Subject: Compact air slide for our assembly cells

Hello,

We build small assembly cells for connectors and sensors. Each cell pushes a gripper forward and back between two stations. We need a small twin-rod pneumatic slide table for that move, about 1,500 a year. We would like it to cost no more than €60 to make.

The stroke is 30 mm. At 0.5 MPa we need about 50 N of theoretical force out and 38 N back; the supply can reach 0.7 MPa. The heaviest gripper weighs 1 kg, centred on its screws, with its centre of mass up to 50 mm ahead of the face it bolts to. It must have no loose play, and may sag no more than 0.1 mm at the gripper. Light tools run at up to 500 mm/s. Our throttles keep the energy at either end to 0.03 J, so the top speed and the full load never come together.

Retracted, the slide must fit in 80 x 45 x 27 mm, the last being its height off the machine. It should weigh less than 250 g, because some slides ride on another axis.

Our machine plates have three M4 screws in line with the travel, 20 mm apart, and two 3 mm dowels, also 20 mm apart, 15 mm to one side. On some cells we can only reach the fixing from the tool side, with M3 bolts. Grippers use two M4 screws 30 mm apart on the front. Flat nests use four M3 screws on 40 x 32 mm, on a face along the travel. Air comes through M5 fittings on one side. We add our own 4 mm round magnetic switches when we need them.

The cells run indoors at 0 to 60 °C on filtered air, and we want five million double strokes between overhauls. Our emergency stop dumps the air.

Regards,
Machine design, assembly cells

# The design

## What the gripper asks of the slide

- **Force.** 50 N at 0.5 MPa needs 100 mm² of piston.
- **Tipping.** Fully out, the gripper's centre of mass is 101.5 mm ahead of the middle of the guide: 9.81 N x 0.1015 m = 1.0 N m.
- **Stops.** The moving parts add about 0.1 kg. With 1 kg on board, 0.03 J allows 230 mm/s (½ x 1.1 x 0.23² = 0.029 J). At 500 mm/s it allows a 0.13 kg tool.
- **Height.** The 27 mm limit has to cover cylinders, guide and table stacked up. This limit shapes the layout most.

## Fitting force and stiffness into 27 mm

| Choice | Option | Result at the brief's limits |
|---|---|---|
| Drive | One driven rod, one idle rod | Needs an 11.3 mm bore, so 12 mm. With the same walls the slide is 28 mm high: too high |
| | **Two driven rods, 8 mm bores** | 2 x 50.3 = 100.5 mm², 24 mm high |
| Guide | Rods carry the gripper in plain bushes | Two 4 mm rods, 40 mm free: 9.81 x (96³ − 56³)/(3 x 193,000 x 25.1) = 0.48 mm sag: too much |
| | Balls in ground V-grooves | 7 N a contact on a 2 mm ball gives about 2,600 MPa |
| | **Crossed rollers in the same grooves** | 14 N a roller gives about 740 MPa |
| Body | Milled from bar | Two undercut switch grooves cut along 64.5 mm of every body |
| | **Extruded, then machined** | The grooves come with the profile; 97 m a year |

The rods therefore only push and pull. A table on crossed rollers carries the load.

## Two cylinders in 13.5 mm of aluminium

The bores lie 15 mm apart in a body 64.5 x 37 x 13.5 mm. The push at 0.5 MPa is 50.3 N. Less two 4 mm rods, the pull is 75.4 mm² x 0.5 = 37.7 N.

Each M5 port continues as a 2.5 mm drilling through the near bore and the web into the far bore. One fitting then feeds both cylinders, and no cross-hole needs a plug. At 500 mm/s the air in it moves at 100.5/4.91 x 0.5 = 10 m/s.

The front drilling opens into a seat 8.53 mm across, wider than the fitted piston seal, so the seal passes the hole's edge unsqueezed. A 30° ramp then leads it into the bore.

The M4 mounting threads run in the web between the bores. Between thread and bore the thinnest wall is 1.2 mm, at the front hole. Between the rear hole and its air drilling it is 0.95 mm. Beside the front rail screw's counterbore it is only 0.4 mm for the first 3.3 mm, so I count on the 4.7 mm of thread beyond.

## A guide preloaded against play

The centre rail is fixed to the body and two outer guides lie in the table's channel. Each row has ten rollers, 2 x 1.8 mm, tilted alternately, so five carry each way.

Three M3 set screws press the far guide inward. At 0.02 N m each gives 0.02/(0.2 x 0.003) = 33 N, or 100 N in all. Over ten rollers at 45° that is 14 N each.

The 1.0 N m adds 1,000 x 13.95 x √2/1,586 = 12 N at the end roller, and the weight itself about 1 N more. That is just under the 14 N of preload, which rests on a guessed torque factor of 0.2, so a roller may come loose even at rest. From 20 to 60 °C the aluminium between the guides' screws also outgrows the steel by 20 x 0.0000115 x 40 = 0.009 mm; preload squeezes both rows by only about 0.003 mm. Hot, the guide has play. Before release, the preload or the table's material must be changed to suit 0 to 60 °C. Roller squeeze lets the gripper drop about 0.01 mm.

The cages travel half the stroke. A 32.4 mm cage moving 15 mm needs 47.4 mm, so the 49 mm rail leaves 0.8 mm at each end. Stoppers catch a cage that creeps. Pushing it back takes about 141 N x 0.1 = 14 N, against 38 N of pull.

## Rods that must not fight the guide

Rollers without play and rods in close covers would bind if joined rigidly. Each rod holds the end plate between a flanged collar and a headed bush, locked together on its M3 stud. They leave 0.25 mm of float sideways and 0.15 mm endways. The bush sits below the plate's outer face, clear of the gripper.

## Stopping 0.03 J

Going back, a polyurethane button in the end plate meets the body. It gives about 1 mm, so the peak is near 2 x (0.03 + 53 x 0.001)/0.001 = 166 N. Rubber stiffens as it is squeezed, so I allow 200 N. When it touches, the pistons are still more than 2 mm short of the caps.

Going out, a ring on each rod meets its cover. With about 0.35 mm of give, the peak is 2 x (0.03 + 70 x 0.00035)/0.00035 = 311 N for both rods. I allow 200 N a rod.

The gripper's screws lie 4.75 mm off the rods' line. Less the air's 70 N, this blow adds about 241 x 0.00475 = 1.1 N m to the 1.0 N m. Some of the outer rollers then lose their preload for an instant, and the loaded end ones see roughly 50 N and 1,400 MPa, which needs hardened races.

## What 1,500 a year and €60 allow

| Pieces | Material | Process |
|---|---|---|
| Body, table | Aluminium 6063-T6 | Extruded, machined, hard anodised |
| End plate | Aluminium 6061-T6 | Milled, hard anodised |
| Centre rail, outer guides | Tool steel O1 | Milled soft, hardened to 60 HRC, ground |
| Roller cages | Acetal | Injection moulded |
| Rail stoppers, 3,000 a year | Stainless 304 | Laser cut |
| Guide stoppers, 6,000 a year | Stainless 304 | Stamped |
| Rods | Stainless 303 | Turned, socket broached, ground, polished |
| Joint collars and bushes | Stainless 303 | Turned; hexagon milled or broached |
| Pistons, magnet holders | Brass C360 | Turned |
| Seal supports | Brass C360 | Turned, nickel plated |
| Rod covers, rear caps | Aluminium 6061-T6 | Turned, anodised |
| Rod and end bumpers | TPU | Injection moulded |
| Label | PET | Die cut |

Extrusion asks for one constant section. It gives the body its switch grooves and rail seat, and the table its channel. The bores are reamed to 8.03 mm because hard anodising closes them to size. Grinding asks for a relief at the root of each V.

Rollers, seals, O-rings, retaining rings, magnet, screws and pins are bought. The seals are nitrile. Standard rings hold covers and caps, so the bores need no internal threads.

## Air and switches

The slide carries no cables. Both ports are on one side and the two switch grooves are on the other. The piston beside the grooves carries a ring magnet.

## Building it and getting back in

1. Build each rod with support, cover, seal, bumper, holder and piston. A 1.5 mm key in the front stud turns the rod, so nothing grips its polished face.
2. Push both sets in from the front. Fit snap rings, joint collars, caps and circlips, and test for leaks.
3. Load the cages, grease them, and stack guide, cage, rail, cage and guide in the table's channel. Set the preload, then tighten the guides and fit the stoppers.
4. Place the rail between the body's ridges and screw it down from the base.
5. Fit the end plate and lock the joint bushes.

For service, the two rail screws release the body, and its rods lift out of the end plate's open slots. Openings through table and rail pass M3 bolts to the machine when the slide is retracted.

## Check against the brief

| Target | Verdict |
|---|---|
| 30 mm stroke | Met: 30 mm |
| 50 N out, 38 N back | Met in theory: 50.3 and 37.7 N; seal friction to be tested |
| 80 x 45 x 27 mm retracted | Met: 72.5 x 40 x 24 mm |
| Under 250 g | Estimated at 190 g; to be weighed |
| 1 kg at 50 mm, 0.1 mm sag, no play | Sag to be tested; the rollers account for about 0.01 mm. Play missed in the guide when hot, and along the travel: the rods' joints leave 0.15 mm when the slide is out. Before release, each bush's head must be thinned to take a wave washer that presses the end plate against the collar, yet lets the joint slide sideways; its force and its seat across the open slot are to be worked out and the play tested with the slide out |
| 500 mm/s and 0.03 J | To be tested, with throttles set |
| Screws, dowels, ports, switches, tool-side fixing | Met: base M4 and 3 mm dowels at 20 mm, dowels 15 mm aside; front M4 at 30 mm; M3 on 40 x 32 mm; M5 ports on one side; 4.2 mm switch grooves; openings of at least 5.8 mm for 5.5 mm M3 heads |
| 0 to 60 °C, five million double strokes | Heat missed until the guide's preload or the table's material is changed; life to be tested |
| €60 | Not costed, quotes needed before release; extrusion, moulded cages and bought rollers, seals and rings serve it |

Nothing holds the table without air. A vertical gripper drops when the emergency stop dumps it. The slide's instruction sheet therefore allows upright use only with a pilot-operated check valve, fitted along with the machine's throttles, at the port whose air holds the gripper up. That air stays in after the stop and can still lift the gripper, so the sheet also asks for a hand vent between valve and cylinder, opened only with the gripper propped. How far 1 kg sinks or rises after a stop in mid-stroke is to be tested.

Limits and open points:

- Below about 0.19 MPa (14 N/75.4 mm²) the pull cannot push back a crept cage.
- A heavy nest standing tall on the long face tips the guide at every stop. That case needs its own test before 1 kg is promised there.
- The button's load bends the end plate's narrow middle tongue, at an estimated 85 MPa. Whether it lasts five million blows isn't shown: fatigue at the recess's hard anodised 0.5 mm corner has to be worked out before release, then tested.
- The gap behind the end plate closes with 53 N at 0.7 MPa, so the machine must guard it. The buyer has yet to agree to that. The instruction sheet forbids air until that guard keeps fingers out.

The model doesn't have the change to the rods' joints yet: its bush heads are still unthinned and without wave washers.

design.py (build123d, millimetres) builds the pieces and their assembly, and ends with product, the parts list, where each made piece names the folder of its shop programs. Its other words: bodies: what moves as one, the first standing still; joins: how the copies of a body hold; joints: a tree, each at 0 in the pose drawn; flexible: thin and springy; stops: copies that meet at the end of a range; couples: gears, screws, belts and cables; order: each copy with the way it comes from, and how far; show: about six seconds of the product at work; stands: false if it is held, hung or bolted down; mounted: what a wall, door or bench holds; yearly: how many are made in a year; spec: the ratings, loads, sizes and flows of such a product; drives: what moves each axis; tools: tool points with their payload. Part 1 of 2:

FILE: design.py
"""Twin-rod pneumatic slide table, 8 mm bore and 30 mm stroke, on crossed rollers.

 x runs from the body's front face to the rear caps; the ports are at -y."""
import math

from build123d import *


# ---- Ratings
BORE, ROD_D, STROKE = 8, 4, 30              # bore and full stroke
BORE_REAMED = BORE + 0.03                   # hard anodising closes it to size
OUT = 14.5
WORK_MPA, TOP_MPA = 0.5, 0.7                # usual and highest supply
PAYLOAD_KG, TOP_SPEED = 1, 500              # each the most by itself; IMPACT_J limits them together
IMPACT_J, IMPACT_N = 0.03, 200              # energy allowed at a stroke's end, and the end bumper's force then at 0.7 MPa

# ---- Holes
PITCH = {2: 0.4, 2.5: 0.45, 3: 0.5, 4: 0.7, 5: 0.8}
CLEAR = {2: 2.2, 2.5: 3, 3: 3.4}            # the M2.5 holes let the guides be set
COUNTERBORE = {2.5: (5, 2.7), 3: (6.2, 3.3)}
MOUTH = 0.2                                 # chamfer at the mouth of a hole
LEAD_IN = 0.3                               # chamfer where pieces go into one another
DRILL_POINT, REAM_STOCK = 140, 0.2
DOWEL_D, DOWEL_SLOT, DOWEL_DEPTH = 3, 4, 3  # hole and slot for the user's ISO 2338 pins
PIN_D, PIN_L = 2, 6                         # the rail's m6 pin, pushed into an H7 hole and captive between blind ends
RAIL_PIN_HOLE = 2.2                         # drilled; the pin only places the rail lengthwise
PIN_DEPTH, PIN_DRILLED = 3.3, 3.9
PLATE_PIN_D, PLATE_PIN_L = 1.2, 6           # the end plate's ISO 8750 spring pins, which grip in drilled holes of their nominal size
PLATE_PIN_FREE, PLATE_PIN_BORE = 1.25, 0.8  # as sold
PLATE_PIN_SUNK, PLATE_PIN_HOLE = 3.6, 1.3   # pressed home in the table, and a slip fit in the plate

# ---- Body: origin in the front face, midway between the bores
HEIGHT = 24
BODY_L, BODY_T = 64.5, 13.5
PORT_SIDE, SWITCH_SIDE = -19.5, 17.5
AXIS_Z = HEIGHT - BODY_T / 2
BORE_YS = (-7.5, 7.5)
RELIEF_Y, RELIEF_W, RELIEF_DEPTH = 9.2, 6, 0.4          # two shallow flutes in the base
SEAT_W, SEAT_DEPTH, RIDGE_W = 25, 0.5, 1                # rail seat, and the ridges that align the rail
RAIL_PLAY = 0.03                                        # between the ridges; the far one ends with the rail
SWITCH_Y, SWITCH_D, SWITCH_MOUTH = 15.1, 4.2, 3.2       # grooves for 4 mm round cylinder switches
ROW_ZS = (-3.25, 3.25)                                  # switch grooves and accessory holes
MOUTH_D, FRONT_STEP, REAR_STEP = 9, 9.5, 3.7            # counterbores
GLAND_D = BORE_REAMED + 0.5                             # seat of cover and cap, wider than the fitted piston seal
FRONT_GLAND, REAR_GLAND = 18, 7.8                       # the front one takes in the air passage, so the seal passes it unsqueezed
SEAL_RAMP = 30                                          # lead-in of each seat and bore, degrees
CLIP_GROOVE_D, CLIP_GROOVE_W = 9.4, 0.9                 # DIN 472, bore 9
SNAP_GROOVE_D = 9.3                                     # snap ring SB 9
FRONT_GROOVE, REAR_GROOVE = 3.3, 0.8                    # from each end face to its groove
PORT_XS, PORT_THREAD, PORT_DRILLED = (16, 55), 5, 6.4   # ISO 16030 ports, M5 x 0.8
PASSAGE_D = 2.5
PASSAGE_XS = (PORT_XS[0], PORT_XS[1] + 0.7)             # the rear one keeps clear of the last base hole
BASE_PITCH, BASE_FIRST, BASE_THREAD = 20, 11.5, 8       # M4 mounting holes
BASE_XS = [BASE_FIRST + k * BASE_PITCH for k in range(3)]
SIDE_ROW_Y = -15                                        # dowel holes and the outer rear holes
RAIL_SCREW_XS = (6, 21)
RAIL_PIN_X = 37.5
ADJUSTER_X, ADJUSTER_W, NOTCH_DEPTH = 5, 7, 1           # seat for the optional stroke adjuster
SMALL_THREAD, SMALL_DRILLED = 4, 5                      # M3 accessory holes
LABEL_X, LABEL_Z, LABEL_L, LABEL_W, LABEL_T, LABEL_R = 36.3, 0.5, 25.5, 8.5, 0.1, 0.8

# ---- Table: origin in the middle of the front edge of its working face
TABLE_L, TABLE_W, TABLE_T, TABLE_CHAMFER = 65, 40, 10.2, 1.5
CLOSED_GAP = 2                                          # end plate to body
TABLE_X = -CLOSED_GAP - OUT
FLOOR_T, CHANNEL_Y, PRELOAD_ROOM = 4, 12.5, 0.3         # floor and room for preload
REBATE_W, REBATE_DEPTH = 2, 0.2
FACE_RELIEF_W, FACE_RELIEF_DEPTH = 13, 0.3
WORK_XS, WORK_Y = (20, 60), 16                          # workpiece holes, blind in the channel's walls
WORK_THREAD, WORK_DRILLED = 6, 7.5
OPENING_D = 6.5                                         # for M3 bolts through the base holes
OPENING_XS = [x + CLOSED_GAP for x in BASE_XS]
STOPPER_SEAT_X, STOPPER_SEAT_W, STOPPER_PITCH = 50.5, 15, 7
PLATE_SCREW_Y, PLATE_SCREW_Z = 16, 5.5
PLATE_THREAD, PLATE_DRILLED = 6.5, 7.5
PLATE_PIN_Y, PLATE_PIN_Z = 9, 2.15                      # 1.5 pin diameters from the channel's floor and from the plate's edge

# ---- End plate: origin as the table's
PLATE_T, PLATE_LOW, PLATE_HIGH = 6, 0.3, 22.5
SLOT_W, RECESS_W, RECESS_DEPTH = 7, 10, 2.5
RECESS_Z, RECESS_R = AXIS_Z + 0.5, 0.5                  # a high end and a round corner spare the middle tongue's roots
WINDOW_W, WINDOW_HIGH, WINDOW_R = 13, 11.5, 2           # the rail's nose enters it
TOOL_Y, TOOL_Z = 15, 12.5                               # two M4 for the workpiece
BUMPER_SEAT_D, BUMPER_SUNK, BUMPER_HOLE = 5.8, 1.5, 2   # a flat seat with room for the bumper to bulge
BARB_ROOM_D, BARB_ROOM_DEPTH = 3.5, 3

# ---- Crossed-roller guide
ROLLER_D, ROLLER_L, ROLLER_PITCH, ROLLERS = 2, 1.8, 3.1, 10
ROLL_Y, ROLL_Z, ROLL_GAP = 6, 7, 1
RACE_GAP = ROLLER_D - 0.001                             # between opposite flanks, with the set screws at 0.02 N m: 14 N a roller
RACE_MOUTH, RACE_RAMP = 3, 30                           # a cone at each end of a groove leads the rollers in
ROOT_W, ROOT_DEPTH = 0.5, 1.6                           # grinding relief; depth from the rollers' centres
RAIL_L, RAIL_X, RAIL_LOW = 49, 21, 4.5                  # its nose, with stopper and screw heads, stays behind the end plate's outer face
RAIL_W = 2 * ROLL_Y - ROLL_GAP
RAIL_HIGH = HEIGHT - BODY_T + SEAT_DEPTH
RAIL_Z = (RAIL_LOW + RAIL_HIGH) / 2
RAIL_OPENING, RAIL_END_Y, RAIL_EDGE = 5.8, 2.25, 0.2    # the openings pass M3 bolt heads
GUIDE_L, GUIDE_H, GUIDE_X = 57, 6, 34                   # GUIDE_X: its middle, from the table's front
GUIDE_SCREW_Y, GUIDE_SCREW_XS = 10, (-20, 0, 20)
SET_SCREW_L = 6
END_THREAD, END_DRILLED = 4.2, 5
STOPPER_T, STOPPER_INSET, STOPPER_R = 0.8, 0.2, 0.5
STOPPER_GAP = 0.6                                       # between the rail's stoppers and the guides', which pass each other
STOPPER_PLAY = 0.05                                     # over the channel's floor, which keeps a guide's stopper from turning on its one screw
CAGE_L, CAGE_W, CAGE_T = 32.4, 5.2, 0.8                 # the cage's fin, in the gap between rail and guide
SPINE_W, SPINE_T = 1.7, 1.6                             # its spine, in the grooves; the stoppers meet its solid ends
POCKET_D, POCKET_L, POCKET_MOUTH = 2.1, 2, 1.9          # each roller snaps past two lips into a seat at its own tilt
ROLLER_ROW = [((k - (ROLLERS - 1) / 2) * ROLLER_PITCH, 45 * (-1) ** k) for k in range(ROLLERS)]     # place and tilt: neighbours lie crossed
CAGE_X = RAIL_X + (STROKE / 2 - OUT) / 2

# ---- Cylinders
CLIP_T, CLIP_BACK, CLIP_TIP, CLIP_LUG, CLIP_EYE = 0.8, 1.3, 0.8, 2.5, 1     # DIN 472 9 x 0.8, behind the caps
SNAP_W, SNAP_GAP = 1.1, 2                               # SB 9, round the rods: it has no lugs, and is 6.8 clear as it goes in
FLANGE_D, SPIGOT_D = 8.9, 8.45
SEAT_PLAY = 0.1                                         # at the bore's step, while the air holds cover and cap against their rings
ROD_GROUND, ROD_HOLE = ROD_D - 0.02, ROD_D + 0.03       # f7 rod in a reamed cover
ORING_ID, ORING_CORD, ORING_ROOT, ORING_GROOVE_W = 6.8, 1, 6.95, 1.3
ORING_LAND = 1.2                                        # from a flange to its O-ring groove
SUPPORT_X = FRONT_GROOVE + CLIP_T
SUPPORT_T, SUPPORT_HOLE = 2, 4.2
COVER_X, COVER_END = SUPPORT_X + SUPPORT_T, 13.5        # the pistons stop further from the caps than the end bumper can give
SEAL_POCKET_D, SEAL_POCKET_L, ROD_SEAL_L, LIP = 7, 2.4, 2.1, 0.16
CAP_X, CAP_L = BODY_L - REAR_GROOVE - CLIP_T, 5.8
CUSHION_D, CUSHION_T, CUSHION_HOLE = 6.5, 2, 3.75
MAGNET_D, MAGNET_HOLE, MAGNET_T = 7.5, 5, 2.5
PAD_D, PAD_T = 6.5, 1                                   # the magnet's pad has room to spread inside the bore
HOLDER_D, HOLDER_FLANGE, HOLDER_SPIGOT, HOLDER_HOLE = 7.6, 1, 4.8, 3.1
HOLDER_L = HOLDER_FLANGE + MAGNET_T + 0.8 * PAD_T       # the piston squeezes the pad by a fifth
PISTON_D, PISTON_L, PISTON_SKIRT, PISTON_NOSE, PISTON_FLATS = 7.9, 5, 3.6, 6, 5
PISTON_LAND, PISTON_ROOT, PISTON_GROOVE_W = 1, 5, 1.6
PISTON_SEAL_D, PISTON_SEAL_ID, PISTON_SEAL_W = 8.3, 4.8, 1.2    # free size; bore and groove squeeze it by a seventh
STUD, STUD_RELIEF_D, STUD_RELIEF_L = 3, 2.3, 1.3        # piston and joint are tightened to 0.25 N m
STUD_TIP, SHOULDER_EDGE = 0.4, 0.15
FRONT_STUD, REAR_STUD = 8, HOLDER_L + PISTON_L
ROD_KEY, ROD_SOCKET_AF = 1.5, 1.55                      # an ISO 2936 key turns the rod by a socket in its front stud
ROD_SOCKET_DEPTH, ROD_SOCKET_DRILLED = 2, 2.4

# ---- Floating joints and end bumper. The collar seats on the rod's shoulder, and the bush is its lock nut
JOINT_D, COLLAR_FLANGE, COLLAR_L, COLLAR_FLATS = 8.5, 1.8, 4, 6
COLLAR_NECK, JOINT_EDGE = 0.5, 0.1                      # they leave each half one diameter of thread
NECK_D, END_FLOAT, HEAD_T = 6.5, 0.15, 2.2              # neck and float
BUSH_L = HEAD_T + PLATE_T - RECESS_DEPTH + END_FLOAT - COLLAR_NECK
SOCKET_AF, SOCKET_DEPTH = 3.05, 1.8                     # for an ISO 2936 key of 3 mm
BUMPER_D, BUMPER_R, BUMPER_L = 4.5, 0.6, BUMPER_SUNK + CLOSED_GAP
FOOT_D, FOOT_L = 5, 0.8
STEM_D, STEM_L = 2.1, PLATE_T - BUMPER_SUNK - BARB_ROOM_DEPTH
BARB_D, BARB_TIP, BARB_L = 2.6, 1.7, 1.5
ROD_X = TABLE_X + COLLAR_L                              # the rod's front shoulder
HOLDER_X = COVER_END + CUSHION_T + STROKE - OUT         # its rear shoulder
ROD_L = HOLDER_X - ROD_X

ON_BASE = (Align.CENTER, Align.CENTER, Align.MIN)
FROM_TOP = (Align.CENTER, Align.CENTER, Align.MAX)


# ---- Shared features

def half_section(outline):
    """Half the section of a round piece from (diameter, z) corners, to revolve about Z."""
    with BuildSketch(Plane.XZ) as section:
        with BuildLine():
            Polyline(*[(d / 2, z) for d, z in outline], close=True)
        make_face()
    return section.sketch


def drilled(steps):
    """A hole from z = 0 downward, from (diameter, depth) corners."""
    with BuildPart() as hole:
        revolve(half_section([(0, 0), *[(d, -depth) for d, depth in steps]]), Axis.Z)
    return hole.part


def point(d):
    return d / 2 / math.tan(math.radians(DRILL_POINT / 2))


def core(size):
    return round(size - PITCH[size], 2)


def blind_hole(d, depth, pilot, pilot_depth, mouth=MOUTH):
    return drilled([(d + 2 * mouth, 0), (d, mouth), (d, depth), (pilot, depth), (pilot, pilot_depth), (0, pilot_depth + point(pilot))])


def tapped(size, depth, pilot_depth):
    return blind_hole(size, depth, core(size), pilot_depth)


def pin_seat():
    return blind_hole(PIN_D, PIN_DEPTH, PIN_D - REAM_STOCK, PIN_DRILLED, LEAD_IN)


def pin_hole(d, depth=PIN_DEPTH):
    return drilled([(d + 2 * LEAD_IN, 0), (d, LEAD_IN), (d, depth), (0, depth + point(d))])


def through(d, length, mouth=MOUTH):
    return drilled([(d + 2 * mouth, 0), (d, mouth), (d, length), (0, length)])


def counterbored(size, length):
    d, depth = COUNTERBORE[size]
    return drilled([(d, 0), (d, depth), (CLEAR[size], depth), (CLEAR[size], length), (0, length)])


def facing(normal, *spots):
    """Places on a face that looks along normal."""
    return Locations(*[Plane(origin=spot, z_dir=normal) for spot in spots])


def ramp(wide, narrow, angle):
    """Length of a cone between two diameters."""
    return (wide - narrow) / 2 / math.tan(math.radians(angle))


def bore_mouth(depth, gland, clip, groove_d):
    """Counterbore with its ring groove, then the seat of cover or cap; one ramp leads the O-ring in, another the piston seal."""
    return drilled([(MOUTH_D + 2 * MOUTH, 0), (MOUTH_D, MOUTH), (MOUTH_D, clip), (groove_d, clip),
                    (groove_d, clip + CLIP_GROOVE_W), (MOUTH_D, clip + CLIP_GROOVE_W), (MOUTH_D, depth),
                    (GLAND_D, depth + ramp(MOUTH_D, GLAND_D, SEAL_RAMP)), (GLAND_D, gland),
                    (BORE_REAMED, gland + ramp(GLAND_D, BORE_REAMED, SEAL_RAMP)), (0, gland + 1)])


def race(centre_y, way):
    """Section of a V-groove with its root relief; way points from the rollers into the steel."""
    with BuildSketch(Plane.YZ) as vee:
        with Locations((centre_y, 0)):
            Rectangle(RACE_GAP, RACE_GAP, rotation=45)
        with Locations((centre_y + way * ROOT_DEPTH / 2, 0)):
            Rectangle(ROOT_DEPTH, ROOT_W)
    return vee.sketch


def race_mouth():
    return drilled([(RACE_MOUTH, 0), (0, ramp(RACE_MOUTH, 0, RACE_RAMP))])


# ---- Body, table and end plate

def body_section():
    """The extruded section across the bores, before the holes."""
    with BuildSketch() as section:
        with Locations(((PORT_SIDE + SWITCH_SIDE) / 2, 0)):
            Rectangle(SWITCH_SIDE - PORT_SIDE, BODY_T)
        with Locations((-RELIEF_Y, BODY_T / 2), (RELIEF_Y, BODY_T / 2)):
            Rectangle(RELIEF_W, 2 * RELIEF_DEPTH, mode=Mode.SUBTRACT)
        with Locations((0, -BODY_T / 2)):
            Rectangle(SEAT_W, 2 * SEAT_DEPTH, mode=Mode.SUBTRACT)
        with Locations((-RAIL_W / 2, -BODY_T / 2)):
            Rectangle(RIDGE_W, SEAT_DEPTH, align=(Align.MAX, Align.MIN))
        with Locations(*[(SWITCH_Y, z) for z in ROW_ZS]):
            Circle(SWITCH_D / 2, mode=Mode.SUBTRACT)
            Rectangle(SWITCH_D, SWITCH_MOUTH, align=(Align.MIN, Align.CENTER), mode=Mode.SUBTRACT)
    return section.sketch


def make_body():
    base, seat = BODY_T / 2, SEAT_DEPTH - BODY_T / 2
    with BuildPart() as body:
        extrude(Plane.YZ * body_section(), amount=BODY_L, dir=(1, 0, 0))
        with Locations((0, RAIL_W / 2 + RAIL_PLAY, -base)):
            Box(RAIL_X + RAIL_L / 2, RIDGE_W, SEAT_DEPTH, align=Align.MIN)
        # Cylinders
        with facing((1, 0, 0), *[(0, y, 0) for y in BORE_YS]):
            Cylinder(BORE_REAMED / 2, BODY_L, align=ON_BASE, mode=Mode.SUBTRACT)
        with facing((-1, 0, 0), *[(0, y, 0) for y in BORE_YS]):
            add(bore_mouth(FRONT_STEP, FRONT_GLAND, FRONT_GROOVE, SNAP_GROOVE_D), mode=Mode.SUBTRACT)
        with facing((1, 0, 0), *[(BODY_L, y, 0) for y in BORE_YS]):
            add(bore_mouth(REAR_STEP, REAR_GLAND, REAR_GROOVE, CLIP_GROOVE_D), mode=Mode.SUBTRACT)
        # Each port's drilling crosses the near bore and the web, and ends in the far bore
        with facing((0, -1, 0), *[(x, PORT_SIDE, 0) for x in PORT_XS]):
            add(through(5, PORT_THREAD), mode=Mode.SUBTRACT)
            Cylinder(core(5) / 2, PORT_DRILLED, align=FROM_TOP, mode=Mode.SUBTRACT)
        with facing((0, -1, 0), *[(x, PORT_SIDE, 0) for x in PASSAGE_XS]):
            Cylinder(PASSAGE_D / 2, BORE_YS[1] - PORT_SIDE, align=FROM_TOP, mode=Mode.SUBTRACT)
        # Base: mounting holes, dowel hole and slot, rail screws
        with Locations(*[(x, 0, base) for x in BASE_XS]):
            add(tapped(4, BASE_THREAD, BODY_T), mode=Mode.SUBTRACT)
        with BuildSketch(Plane.XY.offset(base)):
            with Locations((BASE_XS[0], SIDE_ROW_Y)):
                Circle(DOWEL_D / 2)
            with Locations((BASE_XS[1], SIDE_ROW_Y)):
                SlotOverall(DOWEL_SLOT, DOWEL_D)
        extrude(amount=-DOWEL_DEPTH, mode=Mode.SUBTRACT)
        with Locations(*[(x, 0, base) for x in RAIL_SCREW_XS]):
            add(counterbored(3, BODY_T), mode=Mode.SUBTRACT)
        with facing((0, 0, -1), (RAIL_PIN_X, 0, seat)):
            add(pin_seat(), mode=Mode.SUBTRACT)
        # Adjuster seat and accessory holes
        with Locations((ADJUSTER_X, PORT_SIDE, 0)):
            Box(ADJUSTER_W, 2 * NOTCH_DEPTH, BODY_T, mode=Mode.SUBTRACT)
        with facing((0, -1, 0), *[(ADJUSTER_X, PORT_SIDE + NOTCH_DEPTH, z) for z in ROW_ZS]):
            add(tapped(3, SMALL_THREAD, SMALL_DRILLED), mode=Mode.SUBTRACT)
        with facing((1, 0, 0), *[(BODY_L, y, z) for y in (SIDE_ROW_Y, 0) for z in ROW_ZS]):
            add(tapped(3, SMALL_THREAD, SMALL_DRILLED), mode=Mode.SUBTRACT)
    return body.part


def table_section():
    """The channel that takes the guides."""
    with BuildSketch() as section:
        Rectangle(TABLE_W, TABLE_T, align=(Align.CENTER, Align.MIN))
        chamfer(section.vertices().group_by(Axis.Y)[0], TABLE_CHAMFER)
        with Locations((-CHANNEL_Y, FLOOR_T)):
            Rectangle(2 * CHANNEL_Y + PRELOAD_ROOM, TABLE_T, align=Align.MIN, mode=Mode.SUBTRACT)
        with Locations((-TABLE_W / 2, TABLE_T), (TABLE_W / 2, TABLE_T)):
            Rectangle(2 * REBATE_W, 2 * REBATE_DEPTH, mode=Mode.SUBTRACT)
        Rectangle(FACE_RELIEF_W, 2 * FACE_RELIEF_DEPTH, mode=Mode.SUBTRACT)
    return section.sketch


def make_table():
    side = TABLE_W / 2
    with BuildPart() as table:
        extrude(Plane.YZ * table_section(), amount=TABLE_L, dir=(1, 0, 0))
        # Working face
        with facing((0, 0, -1), *[(x, s * WORK_Y, 0) for x in WORK_XS for s in (-1, 1)]):
            add(tapped(3, WORK_THREAD, WORK_DRILLED), mode=Mode.SUBTRACT)
        with facing((0, 0, -1), *[(x, 0, FACE_RELIEF_DEPTH) for x in OPENING_XS]):
            add(through(OPENING_D, FLOOR_T), mode=Mode.SUBTRACT)
        with facing((0, 0, -1), *[(GUIDE_X + x, s * GUIDE_SCREW_Y, 0) for x in GUIDE_SCREW_XS for s in (-1, 1)]):
            add(counterbored(2.5, FLOOR_T), mode=Mode.SUBTRACT)
        with BuildSketch():
            with Locations((WORK_XS[0], 0)):
                Circle(DOWEL_D / 2)
            with Locations((WORK_XS[1], 0)):
                SlotOverall(DOWEL_SLOT, DOWEL_D)
        extrude(amount=DOWEL_DEPTH, mode=Mode.SUBTRACT)
        # Seat for the optional stopper block
        with Locations((STOPPER_SEAT_X, -side, 0)):
            Box(STOPPER_SEAT_W, 2 * NOTCH_DEPTH, TABLE_T, align=ON_BASE, mode=Mode.SUBTRACT)
        with facing((0, -1, 0), *[(STOPPER_SEAT_X + s * STOPPER_PITCH / 2, NOTCH_DEPTH - side, ROLL_Z) for s in (-1, 1)]):
            add(tapped(3, SMALL_THREAD, SMALL_DRILLED), mode=Mode.SUBTRACT)
        # Preload screws
        with facing((0, 1, 0), *[(GUIDE_X + x, side, ROLL_Z) for x in GUIDE_SCREW_XS]):
            add(through(3, side - CHANNEL_Y), mode=Mode.SUBTRACT)
        # End plate screws and pins
        with facing((-1, 0, 0), *[(0, s * PLATE_SCREW_Y, PLATE_SCREW_Z) for s in (-1, 1)]):
            add(tapped(3, PLATE_THREAD, PLATE_DRILLED), mode=Mode.SUBTRACT)
        with facing((-1, 0, 0), *[(0, s * PLATE_PIN_Y, PLATE_PIN_Z) for s in (-1, 1)]):
            add(pin_hole(PLATE_PIN_D, PLATE_PIN_SUNK), mode=Mode.SUBTRACT)
    return table.part


def u_slots(width, z):
    with BuildSketch(Plane.YZ.offset(-PLATE_T)) as slots:
        with Locations(*[(y, z) for y in BORE_YS]):
            Circle(width / 2)
            Rectangle(width, width, align=(Align.CENTER, Align.MIN))
    return slots.sketch


def recesses():
    """The room for the joints' heads."""
    with BuildPart() as room:
        extrude(u_slots(RECESS_W, RECESS_Z), amount=RECESS_DEPTH)
        fillet(room.edges().group_by(Axis.X)[-1], RECESS_R)
    return room.part


def make_end_plate():
    with BuildPart() as plate:
        with BuildSketch(Plane.YZ) as outline:
            with Locations((0, PLATE_LOW)):
                Rectangle(TABLE_W, PLATE_HIGH - PLATE_LOW, align=(Align.CENTER, Align.MIN))
            chamfer(outline.vertices().group_by(Axis.Y)[0], TABLE_CHAMFER)
            with Locations((0, (FLOOR_T + WINDOW_HIGH) / 2)):
                RectangleRounded(WINDOW_W, WINDOW_HIGH - FLOOR_T, WINDOW_R, mode=Mode.SUBTRACT)
        extrude(amount=-PLATE_T)
        extrude(u_slots(SLOT_W, AXIS_Z), amount=PLATE_T, mode=Mode.SUBTRACT)
        add(recesses(), mode=Mode.SUBTRACT)
        with facing((-1, 0, 0), *[(-PLATE_T, s * PLATE_SCREW_Y, PLATE_SCREW_Z) for s in (-1, 1)]):
            add(counterbored(3, PLATE_T), mode=Mode.SUBTRACT)
        for x, way in ((-PLATE_T, -1), (0, 1)):
            with facing((way, 0, 0), *[(x, s * TOOL_Y, TOOL_Z) for s in (-1, 1)]):
                add(through(4, PLATE_T), mode=Mode.SUBTRACT)
        with facing((1, 0, 0), (0, 0, AXIS_Z)):
            Cylinder(BUMPER_SEAT_D / 2, BUMPER_SUNK, align=FROM_TOP, mode=Mode.SUBTRACT)
        with facing((1, 0, 0), (-BUMPER_SUNK, 0, AXIS_Z)):
            add(through(BUMPER_HOLE, STEM_L, LEAD_IN), mode=Mode.SUBTRACT)
        with facing((-1, 0, 0), (-PLATE_T, 0, AXIS_Z)):
            Cylinder(BARB_ROOM_D / 2, BARB_ROOM_DEPTH, align=FROM_TOP, mode=Mode.SUBTRACT)
        with facing((1, 0, 0), *[(0, s * PLATE_PIN_Y, PLATE_PIN_Z) for s in (-1, 1)]):
            add(pin_hole(PLATE_PIN_HOLE), mode=Mode.SUBTRACT)
    return plate.part


def make_label():
    with BuildPart() as label:
        with BuildSketch():
            RectangleRounded(LABEL_L, LABEL_W, LABEL_R)
        extrude(amount=LABEL_T)
    return label.part


# ---- Guide: the rail's and the guide's origins lie at half length, level with the rollers

def make_centre_rail():
    top, height = RAIL_HIGH - ROLL_Z, RAIL_HIGH - RAIL_LOW
    with BuildPart() as rail:
        with Locations((0, 0, RAIL_Z - ROLL_Z)):
            Box(RAIL_L, RAIL_W, height)
        chamfer(rail.edges().filter_by(Axis.Z, reverse=True), RAIL_EDGE)
        for s in (-1, 1):
            extrude(race(s * ROLL_Y, -s), amount=RAIL_L / 2, both=True, mode=Mode.SUBTRACT)
            with facing((s, 0, 0), *[(s * RAIL_L / 2, y, RAIL_Z - ROLL_Z) for y in (-RAIL_END_Y, RAIL_END_Y)]):
                add(tapped(2, END_THREAD, END_DRILLED), mode=Mode.SUBTRACT)
            with facing((s, 0, 0), *[(s * RAIL_L / 2, y, 0) for y in (-ROLL_Y, ROLL_Y)]):
                add(race_mouth(), mode=Mode.SUBTRACT)
        for d, xs in ((3, RAIL_SCREW_XS), (RAIL_OPENING, BASE_XS[:2])):
            with Locations(*[(x - RAIL_X, 0, top) for x in xs]):
                add(through(d, height), mode=Mode.SUBTRACT)
        with Locations((RAIL_PIN_X - RAIL_X, 0, top)):
            add(pin_hole(RAIL_PIN_HOLE), mode=Mode.SUBTRACT)
    return rail.part


def make_outer_guide():
    with BuildPart() as guide:
        with Locations((0, ROLL_GAP / 2, 0)):
            Box(GUIDE_L, CHANNEL_Y - ROLL_Y - ROLL_GAP / 2, GUIDE_H, align=(Align.CENTER, Align.MIN, Align.CENTER))
        chamfer(guide.edges().filter_by(Axis.Z, reverse=True), LEAD_IN)
        extrude(race(0, 1), amount=GUIDE_L / 2, both=True, mode=Mode.SUBTRACT)
        with facing((0, 0, -1), *[(x, GUIDE_SCREW_Y - ROLL_Y, -GUIDE_H / 2) for x in GUIDE_SCREW_XS]):
            add(through(2.5, GUIDE_H), mode=Mode.SUBTRACT)
        for s in (-1, 1):
            with facing((s, 0, 0), (s * GUIDE_L / 2, GUIDE_SCREW_Y - ROLL_Y, 0)):
                add(tapped(2, END_THREAD, END_DRILLED), mode=Mode.SUBTRACT)
            with facing((s, 0, 0), (s * GUIDE_L / 2, 0, 0)):
                add(race_mouth(), mode=Mode.SUBTRACT)
    return guide.part


def make_roller_cage():
    with BuildPart() as cage:
        with BuildSketch():
            RectangleRounded(CAGE_L, CAGE_W, STOPPER_R)
        extrude(amount=CAGE_T / 2, both=True)
        with BuildSketch(Plane.YZ):
            Rectangle(SPINE_W, SPINE_W, rotation=45)
            Rectangle(CAGE_W, SPINE_T, mode=Mode.INTERSECT)
        extrude(amount=CAGE_L / 2, both=True)
        with Locations(*[Location((x, 0, 0), (-tilt, 0, 0)) for x, tilt in ROLLER_ROW]):
            Box(POCKET_MOUTH, CAGE_W, POCKET_L, mode=Mode.SUBTRACT)
            Cylinder(POCKET_D / 2, POCKET_L, mode=Mode.SUBTRACT)
    return cage.part


def make_roller():
    with BuildPart() as roller:
        Cylinder(ROLLER_D / 2, ROLLER_L)
        chamfer(roller.edges().filter_by(GeomType.CIRCLE), 0.1)
    return roller.part


# Length, width, and the holes' places from the middle. Each stopper covers its half of the cage's end; the rail's stay under the ridges
RAIL_STOPPER = (2 * ROLL_Y - STOPPER_GAP, RAIL_HIGH - RAIL_LOW - 2 * (SEAT_DEPTH + STOPPER_INSET), (-RAIL_END_Y, RAIL_END_Y))
STOPPER_INNER, STOPPER_OUTER = ROLL_Y + STOPPER_GAP / 2, CHANNEL_Y - STOPPER_INSET
GUIDE_Y = (STOPPER_INNER + STOPPER_OUTER) / 2
GUIDE_STOPPER = (STOPPER_OUTER - STOPPER_INNER, GUIDE_H - 2 * STOPPER_PLAY, (GUIDE_SCREW_Y - GUIDE_Y,))


def stopper(length, width, holes):
    with BuildPart() as plate:
        with BuildSketch():
            RectangleRounded(length, width, STOPPER_R)
            with Locations(*[(x, 0) for x in holes]):
                Circle(CLEAR[2] / 2, mode=Mode.SUBTRACT)
        extrude(amount=STOPPER_T)
    return plate.part


def make_rail_stopper():
    return stopper(*RAIL_STOPPER)


def make_guide_stopper():
    return stopper(*GUIDE_STOPPER)


# ---- Turned pieces: axis Z, outlines as (diameter, z)

def step(d, z0, z1, first=LEAD_IN, last=LEAD_IN):
    """One diameter from z0 to z1, with a chamfer at either end; those of a hole are negative."""
    return ([(d - 2 * first, z0)] if first else []) + [(d, z0 + abs(first)), (d, z1 - abs(last))] + ([(d - 2 * last, z1)] if last else [])


def spigot(z0, z1):
    """The part of a cover or cap that enters the bore, with a 30 degree lead-in."""
    return [(SPIGOT_D, z0), (SPIGOT_D, z1 - 0.5), (SPIGOT_D - math.tan(math.radians(30)), z1)]


COVER_FLANGE, COVER_L = FRONT_STEP - SEAT_PLAY - COVER_X, COVER_END - COVER_X
CAP_FLANGE = CAP_X - SEAT_PLAY - (BODY_L - REAR_STEP)
COLLAR_CORNERS = COLLAR_FLATS / math.cos(math.radians(30))
COVER_OUTLINE = step(FLANGE_D, 0, COVER_FLANGE, last=0) + spigot(COVER_FLANGE, COVER_L)
CAP_OUTLINE = step(FLANGE_D, 0, CAP_FLANGE, last=0) + spigot(CAP_FLANGE, CAP_L)
SUPPORT_OUTLINE = step(FLANGE_D, 0, SUPPORT_T)
HOLDER_OUTLINE = step(HOLDER_D, 0, HOLDER_FLANGE, last=0) + step(HOLDER_SPIGOT, HOLDER_FLANGE, HOLDER_L, first=0)
PISTON_OUTLINE = step(PISTON_D, 0, PISTON_SKIRT) + step(PISTON_NOSE, PISTON_SKIRT, PISTON_L, first=0)
COLLAR_OUTLINE = step(JOINT_D, 0, COLLAR_FLANGE) + step(COLLAR_CORNERS, COLLAR_FLANGE, COLLAR_L, first=0, last=0.5)
COLLAR_NECK_OUTLINE = step(NECK_D, -COLLAR_NECK, 0, JOINT_EDGE, 0)
BUSH_OUTLINE = step(JOINT_D, 0, HEAD_T) + step(NECK_D, HEAD_T, BUSH_L, first=0)
ROD_OUTLINE = (step(STUD, -FRONT_STUD, 0, STUD_TIP, 0) + step(ROD_GROUND, 0, ROD_L, SHOULDER_EDGE, SHOULDER_EDGE)
               + step(STUD, ROD_L, ROD_L + REAR_STUD, 0, STUD_TIP))


def bored(d, length, first=LEAD_IN, last=LEAD_IN):
    """A hole through a turned piece, from its far end back to z = 0. An end that bears on the rod's shoulder has no chamfer."""
    return step(d, 0, length, -first, -last)[::-1]


def groove(root, z, width):
    """Section of a groove down to the diameter root, from z on."""
    return half_section([(root, z), (MOUTH_D, z), (MOUTH_D, z + width), (root, z + width)])


def make_rod():
    with BuildPart() as rod:
        revolve(half_section([(0, -FRONT_STUD), *ROD_OUTLINE, (0, ROD_L + REAR_STUD)]), Axis.Z)
        for z in (-STUD_RELIEF_L, ROD_L):
            revolve(groove(STUD_RELIEF_D, z, STUD_RELIEF_L), Axis.Z, mode=Mode.SUBTRACT)
        with facing((0, 0, -1), (0, 0, -FRONT_STUD)):
            add(drilled([(ROD_KEY, 0), (ROD_KEY, ROD_SOCKET_DRILLED), (0, ROD_SOCKET_DRILLED + point(ROD_KEY))]), mode=Mode.SUBTRACT)
        with BuildSketch(Plane.XY.offset(-FRONT_STUD)):
            RegularPolygon(ROD_SOCKET_AF / 2, 6, major_radius=False)
        extrude(amount=ROD_SOCKET_DEPTH, mode=Mode.SUBTRACT)
    return rod.part


def make_piston():
    with BuildPart() as piston:
        revolve(half_section(PISTON_OUTLINE + bored(STUD, PISTON_L)), Axis.Z)
        revolve(groove(PISTON_ROOT, PISTON_LAND, PISTON_GROOVE_W), Axis.Z, mode=Mode.SUBTRACT)
        with BuildSketch(Plane.XY.offset(PISTON_SKIRT)):
            Circle(PISTON_D / 2)
            Rectangle(PISTON_D, PISTON_FLATS, mode=Mode.SUBTRACT)
        extrude(amount=PISTON_L, mode=Mode.SUBTRACT)
    return piston.part


def make_magnet_holder():
    with BuildPart() as holder:
        revolve(half_section(HOLDER_OUTLINE + bored(HOLDER_HOLE, HOLDER_L, first=0)), Axis.Z)
    return holder.part


def make_rod_cover():
    pocket = [*bored(ROD_HOLE, COVER_L)[:2], (ROD_HOLE, SEAL_POCKET_L), (SEAL_POCKET_D, SEAL_POCKET_L), (SEAL_POCKET_D, LEAD_IN), (SEAL_POCKET_D + 2 * LEAD_IN, 0)]
    with BuildPart() as cover:
        revolve(half_section(COVER_OUTLINE + pocket), Axis.Z)
        revolve(groove(ORING_ROOT, COVER_FLANGE + ORING_LAND, ORING_GROOVE_W), Axis.Z, mode=Mode.SUBTRACT)
    return cover.part


def make_seal_support():
    with BuildPart() as support:
        revolve(half_section(SUPPORT_OUTLINE + bored(SUPPORT_HOLE, SUPPORT_T)), Axis.Z)
    return support.part


def make_rear_cap():
    with BuildPart() as cap:
        revolve(half_section([(0, 0), *CAP_OUTLINE, (0, CAP_L)]), Axis.Z)
        revolve(groove(ORING_ROOT, CAP_FLANGE + ORING_LAND, ORING_GROOVE_W), Axis.Z, mode=Mode.SUBTRACT)
    return cap.part


def make_joint_collar():
    with BuildPart() as collar:
        revolve(half_section(COLLAR_NECK_OUTLINE + COLLAR_OUTLINE + step(STUD, -COLLAR_NECK, COLLAR_L, -JOINT_EDGE, 0)[::-1]), Axis.Z)
        with BuildSketch(Plane.XY.offset(COLLAR_FLANGE)):
            Circle(JOINT_D / 2)
            RegularPolygon(COLLAR_FLATS / 2, 6, major_radius=False, mode=Mode.SUBTRACT)
        extrude(amount=COLLAR_L, mode=Mode.SUBTRACT)
    return collar.part


def make_joint_bush():
    with BuildPart() as bush:
        revolve(half_section(BUSH_OUTLINE + bored(STUD, BUSH_L, last=JOINT_EDGE)), Axis.Z)
        with BuildSketch():
            RegularPolygon(SOCKET_AF / 2, 6, major_radius=False)
        extrude(amount=SOCKET_DEPTH, mode=Mode.SUBTRACT)
    return bush.part


# ---- Bumpers, seals and magnet

def ring(outer, inner, thickness):
    with BuildPart() as washer:
        with BuildSketch():
            Circle(outer / 2)
            Circle(inner / 2, mode=Mode.SUBTRACT)
        extrude(amount=thickness)
    return washer.part


def make_rod_bumper():
    return ring(CUSHION_D, CUSHION_HOLE, CUSHION_T)


def make_end_bumper():
    tip = -STEM_L - BARB_L
    with BuildPart() as bumper:
        revolve(half_section([(0, tip), (BARB_TIP, tip), (BARB_D, -STEM_L - 0.3), (BARB_D, -STEM_L), (STEM_D, -STEM_L), (STEM_D, 0),
                              (FOOT_D, 0), (FOOT_D, FOOT_L), (BUMPER_D, BUMPER_L), (0, BUMPER_L)]), Axis.Z)
        fillet(bumper.edges().filter_by(GeomType.CIRCLE).sort_by(Axis.Z)[-1], BUMPER_R)
    return bumper.part


def make_ring_magnet():
    return ring(MAGNET_D, MAGNET_HOLE, MAGNET_T)


def make_magnet_pad():
    return ring(PAD_D, MAGNET_HOLE, PAD_T)


def make_o_ring():
    with BuildPart() as o_ring:
        Torus((ORING_ID + ORING_CORD) / 2, ORING_CORD / 2)
    return o_ring.part


def make_piston_seal():
    with BuildPart() as seal:
        with BuildSketch(Plane.XZ):
            with Locations(((PISTON_SEAL_D + PISTON_SEAL_ID) / 4, 0)):
                SlotOverall((PISTON_SEAL_D - PISTON_SEAL_ID) / 2, PISTON_SEAL_W)
        revolve(axis=Axis.Z)
    return seal.part


def make_rod_seal():
    """A U-ring with its heel at z = 0; the lips open toward the piston and press on rod and pocket."""
    inner, outer, length = ROD_D - 2 * LIP, SEAL_POCKET_D + 2 * LIP, ROD_SEAL_L
    middle = (inner + outer) / 2
    with BuildPart() as seal:
        revolve(half_section([(ROD_D, 0), (SEAL_POCKET_D, 0), (outer, length - 0.3), (SEAL_POCKET_D, length), (middle + 0.6, length),
                              (middle, length / 2), (middle - 0.6, length), (ROD_D, length), (inner, length - 0.3)]), Axis.Z)
    return seal.part


def make_circlip():
    """As it sits in its groove, with the gap toward +X."""
    outer = CLIP_GROOVE_D / 2
    with BuildPart() as clip:
        with BuildSketch():
            Circle(outer)
            with Locations(((CLIP_BACK - CLIP_TIP) / 2, 0)):
                Circle(outer - (CLIP_BACK + CLIP_TIP) / 2, mode=Mode.SUBTRACT)
            with PolarLocations(outer - CLIP_LUG / 2 - 0.05, 2, -28, 112):
                Circle(CLIP_LUG / 2)
                Circle(CLIP_EYE / 2, mode=Mode.SUBTRACT)
            Polygon((0, 0), (2 * outer, -0.6 * outer), (2 * outer, 0.6 * outer), align=None, mode=Mode.SUBTRACT)
        extrude(amount=CLIP_T)
    return clip.part


def make_snap_ring():
    """As it sits in its groove, with the gap toward +X."""
    outer = SNAP_GROOVE_D / 2
    with BuildPart() as snap:
        with BuildSketch():
            Circle(outer)
            Circle(outer - SNAP_W, mode=Mode.SUBTRACT)
            Rectangle(outer, SNAP_GAP, align=(Align.MIN, Align.CENTER), mode=Mode.SUBTRACT)
        extrude(amount=CLIP_T)
    return snap.part


# ---- Screws and pins

def shank(d, length):
    return [(0, -length), *step(d, -length, 0, 0.12 * d, 0)]


def make_cap_screw(d, length):
    """ISO 4762."""
    head, key = {2.5: (4.5, 2), 3: (5.5, 2.5)}[d]
    with BuildPart() as screw:
        revolve(half_section([*shank(d, length), *step(head, 0, d, 0, 0.1 * d), (0, d)]), Axis.Z)
        with BuildSketch(Plane.XY.offset(d)):
            RegularPolygon(key / 2, 6, major_radius=False)
        extrude(amount=-0.55 * d, mode=Mode.SUBTRACT)
    return screw.part


def make_pan_screw():
    """ISO 7045 M2 x 4."""
    head, height = 4, 1.6
    with BuildPart() as screw:
        revolve(half_section([*shank(2, 4), (head, 0), (head, height), (0, height)]), Axis.Z)
        fillet(screw.edges().filter_by(GeomType.CIRCLE).sort_by(Axis.Z)[-1], 0.85)
        with BuildSketch(Plane.XY.offset(height)):
            Rectangle(2, 0.5)
            Rectangle(0.5, 2)
        extrude(amount=-0.95, mode=Mode.SUBTRACT)
    return screw.part


def make_set_screw():
    """ISO 4026 M3 x 6."""
    with BuildPart() as screw:
        revolve(half_section([*shank(3, SET_SCREW_L), (0, 0)]), Axis.Z)
        with BuildSketch():
            RegularPolygon(0.75, 6, major_radius=False)
        extrude(amount=-2.3, mode=Mode.SUBTRACT)
    return screw.part


def make_pin():
    """ISO 2338."""
    with BuildPart() as pin:
        Cylinder(PIN_D / 2, PIN_L, align=ON_BASE)
        chamfer(pin.edges().filter_by(GeomType.CIRCLE), PIN_D / 10)
    return pin.part


def make_plate_pin():
    """ISO 8750."""
    with BuildPart() as pin:
        revolve(half_section(step(PLATE_PIN_FREE, 0, PLATE_PIN_L, 0.1, 0.1) + bored(PLATE_PIN_BORE, PLATE_PIN_L, 0, 0)), Axis.Z)
    return pin.part


# ---- Places

def along(x, y, z, way=1, turn=0):
    """Lays a piece's Z along +x or -x; its X then points along +y, or is turned from there toward +z."""
    a = math.radians(turn)
    return Plane(origin=(x, y, z), x_dir=(0, math.cos(a), math.sin(a)), z_dir=(way, 0, 0)).location


def in_bores(x, way=1, turn=0):
    return [along(x, y, AXIS_Z, way, turn) for y in BORE_YS]

SIDES = (-1, 1)
GUIDE_MID = TABLE_X + GUIDE_X
PISTON_X = HOLDER_X + HOLDER_L
ORING_AT = ORING_LAND + ORING_GROOVE_W / 2
# Each roller's side, middle and tilt
ROLLER_SEATS = [(s, (CAGE_X + x, s * ROLL_Y, ROLL_Z), tilt) for s in SIDES for x, tilt in ROLLER_ROW]

if __name__ == "__main__":
    rod, piston, holder, cushion = make_rod(), make_piston(), make_magnet_holder(), make_rod_bumper()
    cover, support, cap, collar, bush = make_rod_cover(), make_seal_support(), make_rear_cap(), make_joint_collar(), make_joint_bush()
    o_ring, piston_seal, rod_seal, circlip, snap_ring = make_o_ring(), make_piston_seal(), make_rod_seal(), make_circlip(), make_snap_ring()
    guide, cage, roller = make_outer_guide(), make_roller_cage(), make_roller()
    rail_stopper, guide_stopper, pan_screw, set_screw, plate_pin = make_rail_stopper(), make_guide_stopper(), make_pan_screw(), make_set_screw(), make_plate_pin()
    rail_screw, plate_screw, guide_screw = make_cap_screw(3, 14), make_cap_screw(3, 8), make_cap_screw(2.5, 6)
    assembly = Compound(children=[
        Location((0, 0, AXIS_Z)) * make_body(),  # Body-1
        Location((LABEL_X, PORT_SIDE, AXIS_Z + LABEL_Z), (90, 0, 0)) * make_label(),  # Label-1
        *[place * cover for place in in_bores(COVER_X)],  # Rod cover
        *[place * rod_seal for place in in_bores(COVER_X)],  # Rod seal
        *[place * support for place in in_bores(SUPPORT_X)],  # Seal support
        *[place * cap for place in in_bores(CAP_X, -1)],  # Rear cap
        *[place * o_ring for place in in_bores(COVER_X + COVER_FLANGE + ORING_AT) + in_bores(CAP_X - CAP_FLANGE - ORING_AT)],  # O-ring
        *[place * snap_ring for place in in_bores(SUPPORT_X, -1, 90)],  # Snap ring
        *[place * circlip for place in in_bores(CAP_X, 1, 135)],  # Circlip
        Location((RAIL_X, 0, ROLL_Z)) * make_centre_rail(),  # Centre rail-1
        *[Location((x, 0, HEIGHT - COUNTERBORE[3][1])) * rail_screw for x in RAIL_SCREW_XS],  # Rail screw
        Location((RAIL_PIN_X, 0, RAIL_HIGH - PIN_L / 2)) * make_pin(),  # Pin-1
        *[along(RAIL_X + e * RAIL_L / 2, 0, RAIL_Z, e) * rail_stopper for e in SIDES],  # Rail stopper
        *[along(RAIL_X + e * (RAIL_L / 2 + STOPPER_T), s * RAIL_END_Y, RAIL_Z, e) * pan_screw for e in SIDES for s in SIDES],  # Stopper screw
        Location((TABLE_X, 0, 0)) * make_table(),  # Table-1
        *[Location((GUIDE_MID, s * ROLL_Y, ROLL_Z), (0, 0, 90 - 90 * s)) * guide for s in SIDES],  # Outer guide
        *[Location((GUIDE_MID + x, s * GUIDE_SCREW_Y, COUNTERBORE[2.5][1]), (180, 0, 0)) * guide_screw for s in SIDES for x in GUIDE_SCREW_XS],  # Guide screw
        *[Location((GUIDE_MID + x, CHANNEL_Y + SET_SCREW_L, ROLL_Z), (-90, 0, 0)) * set_screw for x in GUIDE_SCREW_XS],  # Preload screw
        *[along(GUIDE_MID + e * GUIDE_L / 2, s * GUIDE_Y, ROLL_Z, e, 90 - 90 * s) * guide_stopper for e in SIDES for s in SIDES],  # Guide stopper
        *[along(GUIDE_MID + e * (GUIDE_L / 2 + STOPPER_T), s * GUIDE_SCREW_Y, ROLL_Z, e) * pan_screw for e in SIDES for s in SIDES],  # Stopper screw
        *[Location((CAGE_X, s * ROLL_Y, ROLL_Z), (90, 0, 0)) * cage for s in SIDES],  # Roller cage
        *[Location(middle, (tilt, 0, 0)) * roller for _, middle, tilt in ROLLER_SEATS],  # Roller
        Location((TABLE_X, 0, 0)) * make_end_plate(),  # End plate-1
        *[along(TABLE_X - PLATE_T + COUNTERBORE[3][1], s * PLATE_SCREW_Y, PLATE_SCREW_Z, -1) * plate_screw for s in SIDES],  # Plate screw
        *[along(TABLE_X + PLATE_PIN_SUNK, s * PLATE_PIN_Y, PLATE_PIN_Z, -1) * plate_pin for s in SIDES],  # Plate pin
        along(TABLE_X - BUMPER_SUNK, 0, AXIS_Z) * make_end_bumper(),  # End bumper-1
        *[place * rod for place in in_bores(ROD_X)],  # Rod
        *[place * collar for place in in_bores(TABLE_X, turn=15)],  # Joint collar
        *[place * bush for place in in_bores(TABLE_X - COLLAR_NECK - BUSH_L)],  # Joint bush
        *[place * cushion for place in in_bores(HOLDER_X - CUSHION_T)],  # Rod bumper
        *[place * holder for place in in_bores(HOLDER_X)],  # Magnet holder
        in_bores(HOLDER_X + HOLDER_FLANGE)[1] * make_ring_magnet(),  # Ring magnet-1
        in_bores(HOLDER_X + HOLDER_FLANGE + MAGNET_T)[1] * make_magnet_pad(),  # Magnet pad-1
        *[place * piston for place in in_bores(PISTON_X)],  # Piston
        *[place * piston_seal for place in in_bores(PISTON_X + PISTON_LAND + PISTON_GROOVE_W / 2)],  # Piston seal
    ])


# ---- The product

def copies(name, first, last=None):
    return [f"{name}-{k}" for k in range(first, (last or first) + 1)]


def made(folder, material, finish, **more):
    return {"folder": folder, "material": material, "finish": finish, **more}


def m3(male, z0, z1):
    return {"male": male, "d": STUD, "pitch": PITCH[STUD], "from": [0, 0, z0], "to": [0, 0, z1]}


def put(names, way=None, travel=None):
    names = [names] if isinstance(names, str) else names
    return {"put": names, **({"from": way, "travel": travel} if way else {})}


FRONT, REAR, UP, DOWN, NEAR, FAR = [-1, 0, 0], [1, 0, 0], [0, 0, 1], [0, 0, -1], [0, -1, 0], [0, 1, 0]


def cylinder_steps(n):
    """Builds cylinder n into the body. The cover goes on from the piston's end, so that the rod enters its seal at the heel."""
    magnet = [put("Ring magnet-1", REAR, 10), put("Magnet pad-1", REAR, 10)] if n == 2 else []
    return [
        {"group": f"cover {n}", "steps": [put(f"Rod cover-{n}"), put(f"O-ring-{n}", REAR, 6), put(f"Rod seal-{n}", FRONT, 4)]},
        {"group": f"rod set {n}", "steps": [put(f"Rod-{n}"), put(f"Seal support-{n}", REAR, 39), put(f"@cover {n}", REAR, 37),
                                            put(f"Rod bumper-{n}", REAR, 13), put(f"Magnet holder-{n}", REAR, 11), *magnet,
                                            put(f"Piston-{n}", REAR, 7),     # held by its flats, while the key turns the rod into it
                                            put(f"Piston seal-{n}", REAR, 6)]},
        put(f"@rod set {n}", FRONT, 45),
        put(f"Snap ring-{n}", FRONT, 26),
        put(f"Joint collar-{n}", FRONT, 10),        # held by its hexagon, while the key passes through it and turns the rod
        {"group": f"cap {n}", "steps": [put(f"Rear cap-{n}"), put(f"O-ring-{n + 2}", FRONT, 5)]},
        put(f"@cap {n}", REAR, 10),
        put(f"Circlip-{n}", REAR, 4),
    ]


def cage_copies(n):
    return [f"Roller cage-{n}", *copies("Roller", (n - 1) * ROLLERS + 1, n * ROLLERS)]


def lay(name):
    """Brings a piece into the channel and lays it sideways onto the one before."""
    return {"put": [name], "path": [[0, 2, 0], [0, 0, 10]]}


def cage_steps(n):
    """Snaps the rollers into cage n, each through the mouth of its pocket, and lays the cage into its groove."""
    frame, *rollers = cage_copies(n)
    loading = [put(rollers[::2], [0, 1, 1], 4), put(rollers[1::2], [0, 1, -1], 4)]
    return [{"group": f"cage {n}", "steps": [put(frame), *loading]}, lay(f"@cage {n}")]


def rolling(joint, ratio, roller_copy, race_copy):
    return {"follows": joint, "drive": "stroke", "ratio": ratio, "between": [roller_copy, race_copy], "friction": True, "planet": True}


CAGES = {-1: "near cage", 1: "far cage"}
THRUST_AREA = 2 * math.pi * BORE ** 2 / 4       # 100.5 mm2 going out; 75.4 mm2 coming back, which gives 38 N at 0.5 MPa
TRAVEL = [-OUT, STROKE - OUT]
SATIN = "satin anodised aluminium"

product = {
    "name": "Twin-rod pneumatic slide table, 8 mm bore, 30 mm stroke",
    "yearly": 1500,
    "pieces": {
        "Body": made("body", "aluminium 6063-T6", SATIN),
        "Table": made("table", "aluminium 6063-T6", SATIN),
        "End plate": made("end_plate", "aluminium 6061-T6", SATIN),
        "Label": made("label", "PET", "#2540a0 plastic"),
        "Centre rail": made("centre_rail", "tool steel O1", "steel"),
        "Outer guide": made("outer_guide", "tool steel O1", "steel"),
        "Roller cage": made("roller_cage", "acetal (POM)", "white plastic"),
        "Rail stopper": made("rail_stopper", "stainless steel 304", "stainless steel"),
        "Guide stopper": made("guide_stopper", "stainless steel 304", "stainless steel"),
        "Rod": made("rod", "stainless steel 303", "polished stainless steel",
                    threads=[m3(True, -FRONT_STUD, -STUD_RELIEF_L), m3(True, ROD_L + STUD_RELIEF_L, ROD_L + REAR_STUD)]),
        "Joint collar": made("joint_collar", "stainless steel 303", "stainless steel", threads=[m3(False, -COLLAR_NECK, COLLAR_L)]),
        "Joint bush": made("joint_bush", "stainless steel 303", "stainless steel", threads=[m3(False, SOCKET_DEPTH, BUSH_L)]),
        "Piston": made("piston", "brass C360", "brass", threads=[m3(False, 0, PISTON_L)]),
        "Magnet holder": made("magnet_holder", "brass C360", "brass"),
        "Rod cover": made("rod_cover", "aluminium 6061-T6", SATIN),
        "Seal support": made("seal_support", "brass C360", "nickel"),
        "Rear cap": made("rear_cap", "aluminium 6061-T6", SATIN),
        "Rod bumper": made("rod_bumper", "TPU", "#c9c7bd plastic"),
        "End bumper": made("end_bumper", "TPU", "#c9c7bd plastic"),
        "Roller": {"bought": "cylindrical bearing roller 2 x 1.8, hardened and ground", "material": "bearing steel 100Cr6", "finish": "steel"},
        "Piston seal": {"bought": "pneumatic piston seal NBR 8 x 5 x 1.2", "material": "rubber NBR", "finish": "black rubber"},
        "Rod seal": {"bought": "pneumatic U-ring rod seal NBR 4 x 7 x 2.1", "material": "rubber NBR", "finish": "black rubber"},
        "O-ring": {"bought": "ORING 6.8x1", "material": "rubber NBR", "finish": "black rubber"},
        "Circlip": {"bought": "DIN 472 internal circlip 9 x 0.8", "material": "spring steel", "finish": "blackened steel", "flexible": True},
        "Snap ring": {"bought": "flat-wire snap ring for bores SB 9 x 0.8", "material": "spring steel", "finish": "blackened steel", "flexible": True},
        "Ring magnet": {"bought": "neodymium ring magnet 7.5 x 5 x 2.5, axial", "material": "neodymium", "finish": "nickel", "grams": 0.5},
        "Magnet pad": {"bought": "flat rubber washer NBR 5 x 6.5 x 1", "material": "rubber NBR", "finish": "black rubber"},
        "Rail screw": {"bought": "ISO4762 M3x14", "finish": "nickel"},
        "Plate screw": {"bought": "ISO4762 M3x8", "finish": "nickel"},
        "Guide screw": {"bought": "ISO4762 M2.5x6", "finish": "nickel"},
        "Stopper screw": {"bought": "ISO7045 M2x4"},
        "Preload screw": {"bought": "ISO4026 M3x6", "finish": "blackened steel"},
        "Pin": {"bought": "ISO2338 2x6"},
        "Plate pin": {"bought": "ISO 8750 coiled spring pin 1.2 x 6", "material": "stainless spring steel 301", "finish": "stainless steel"},
    },
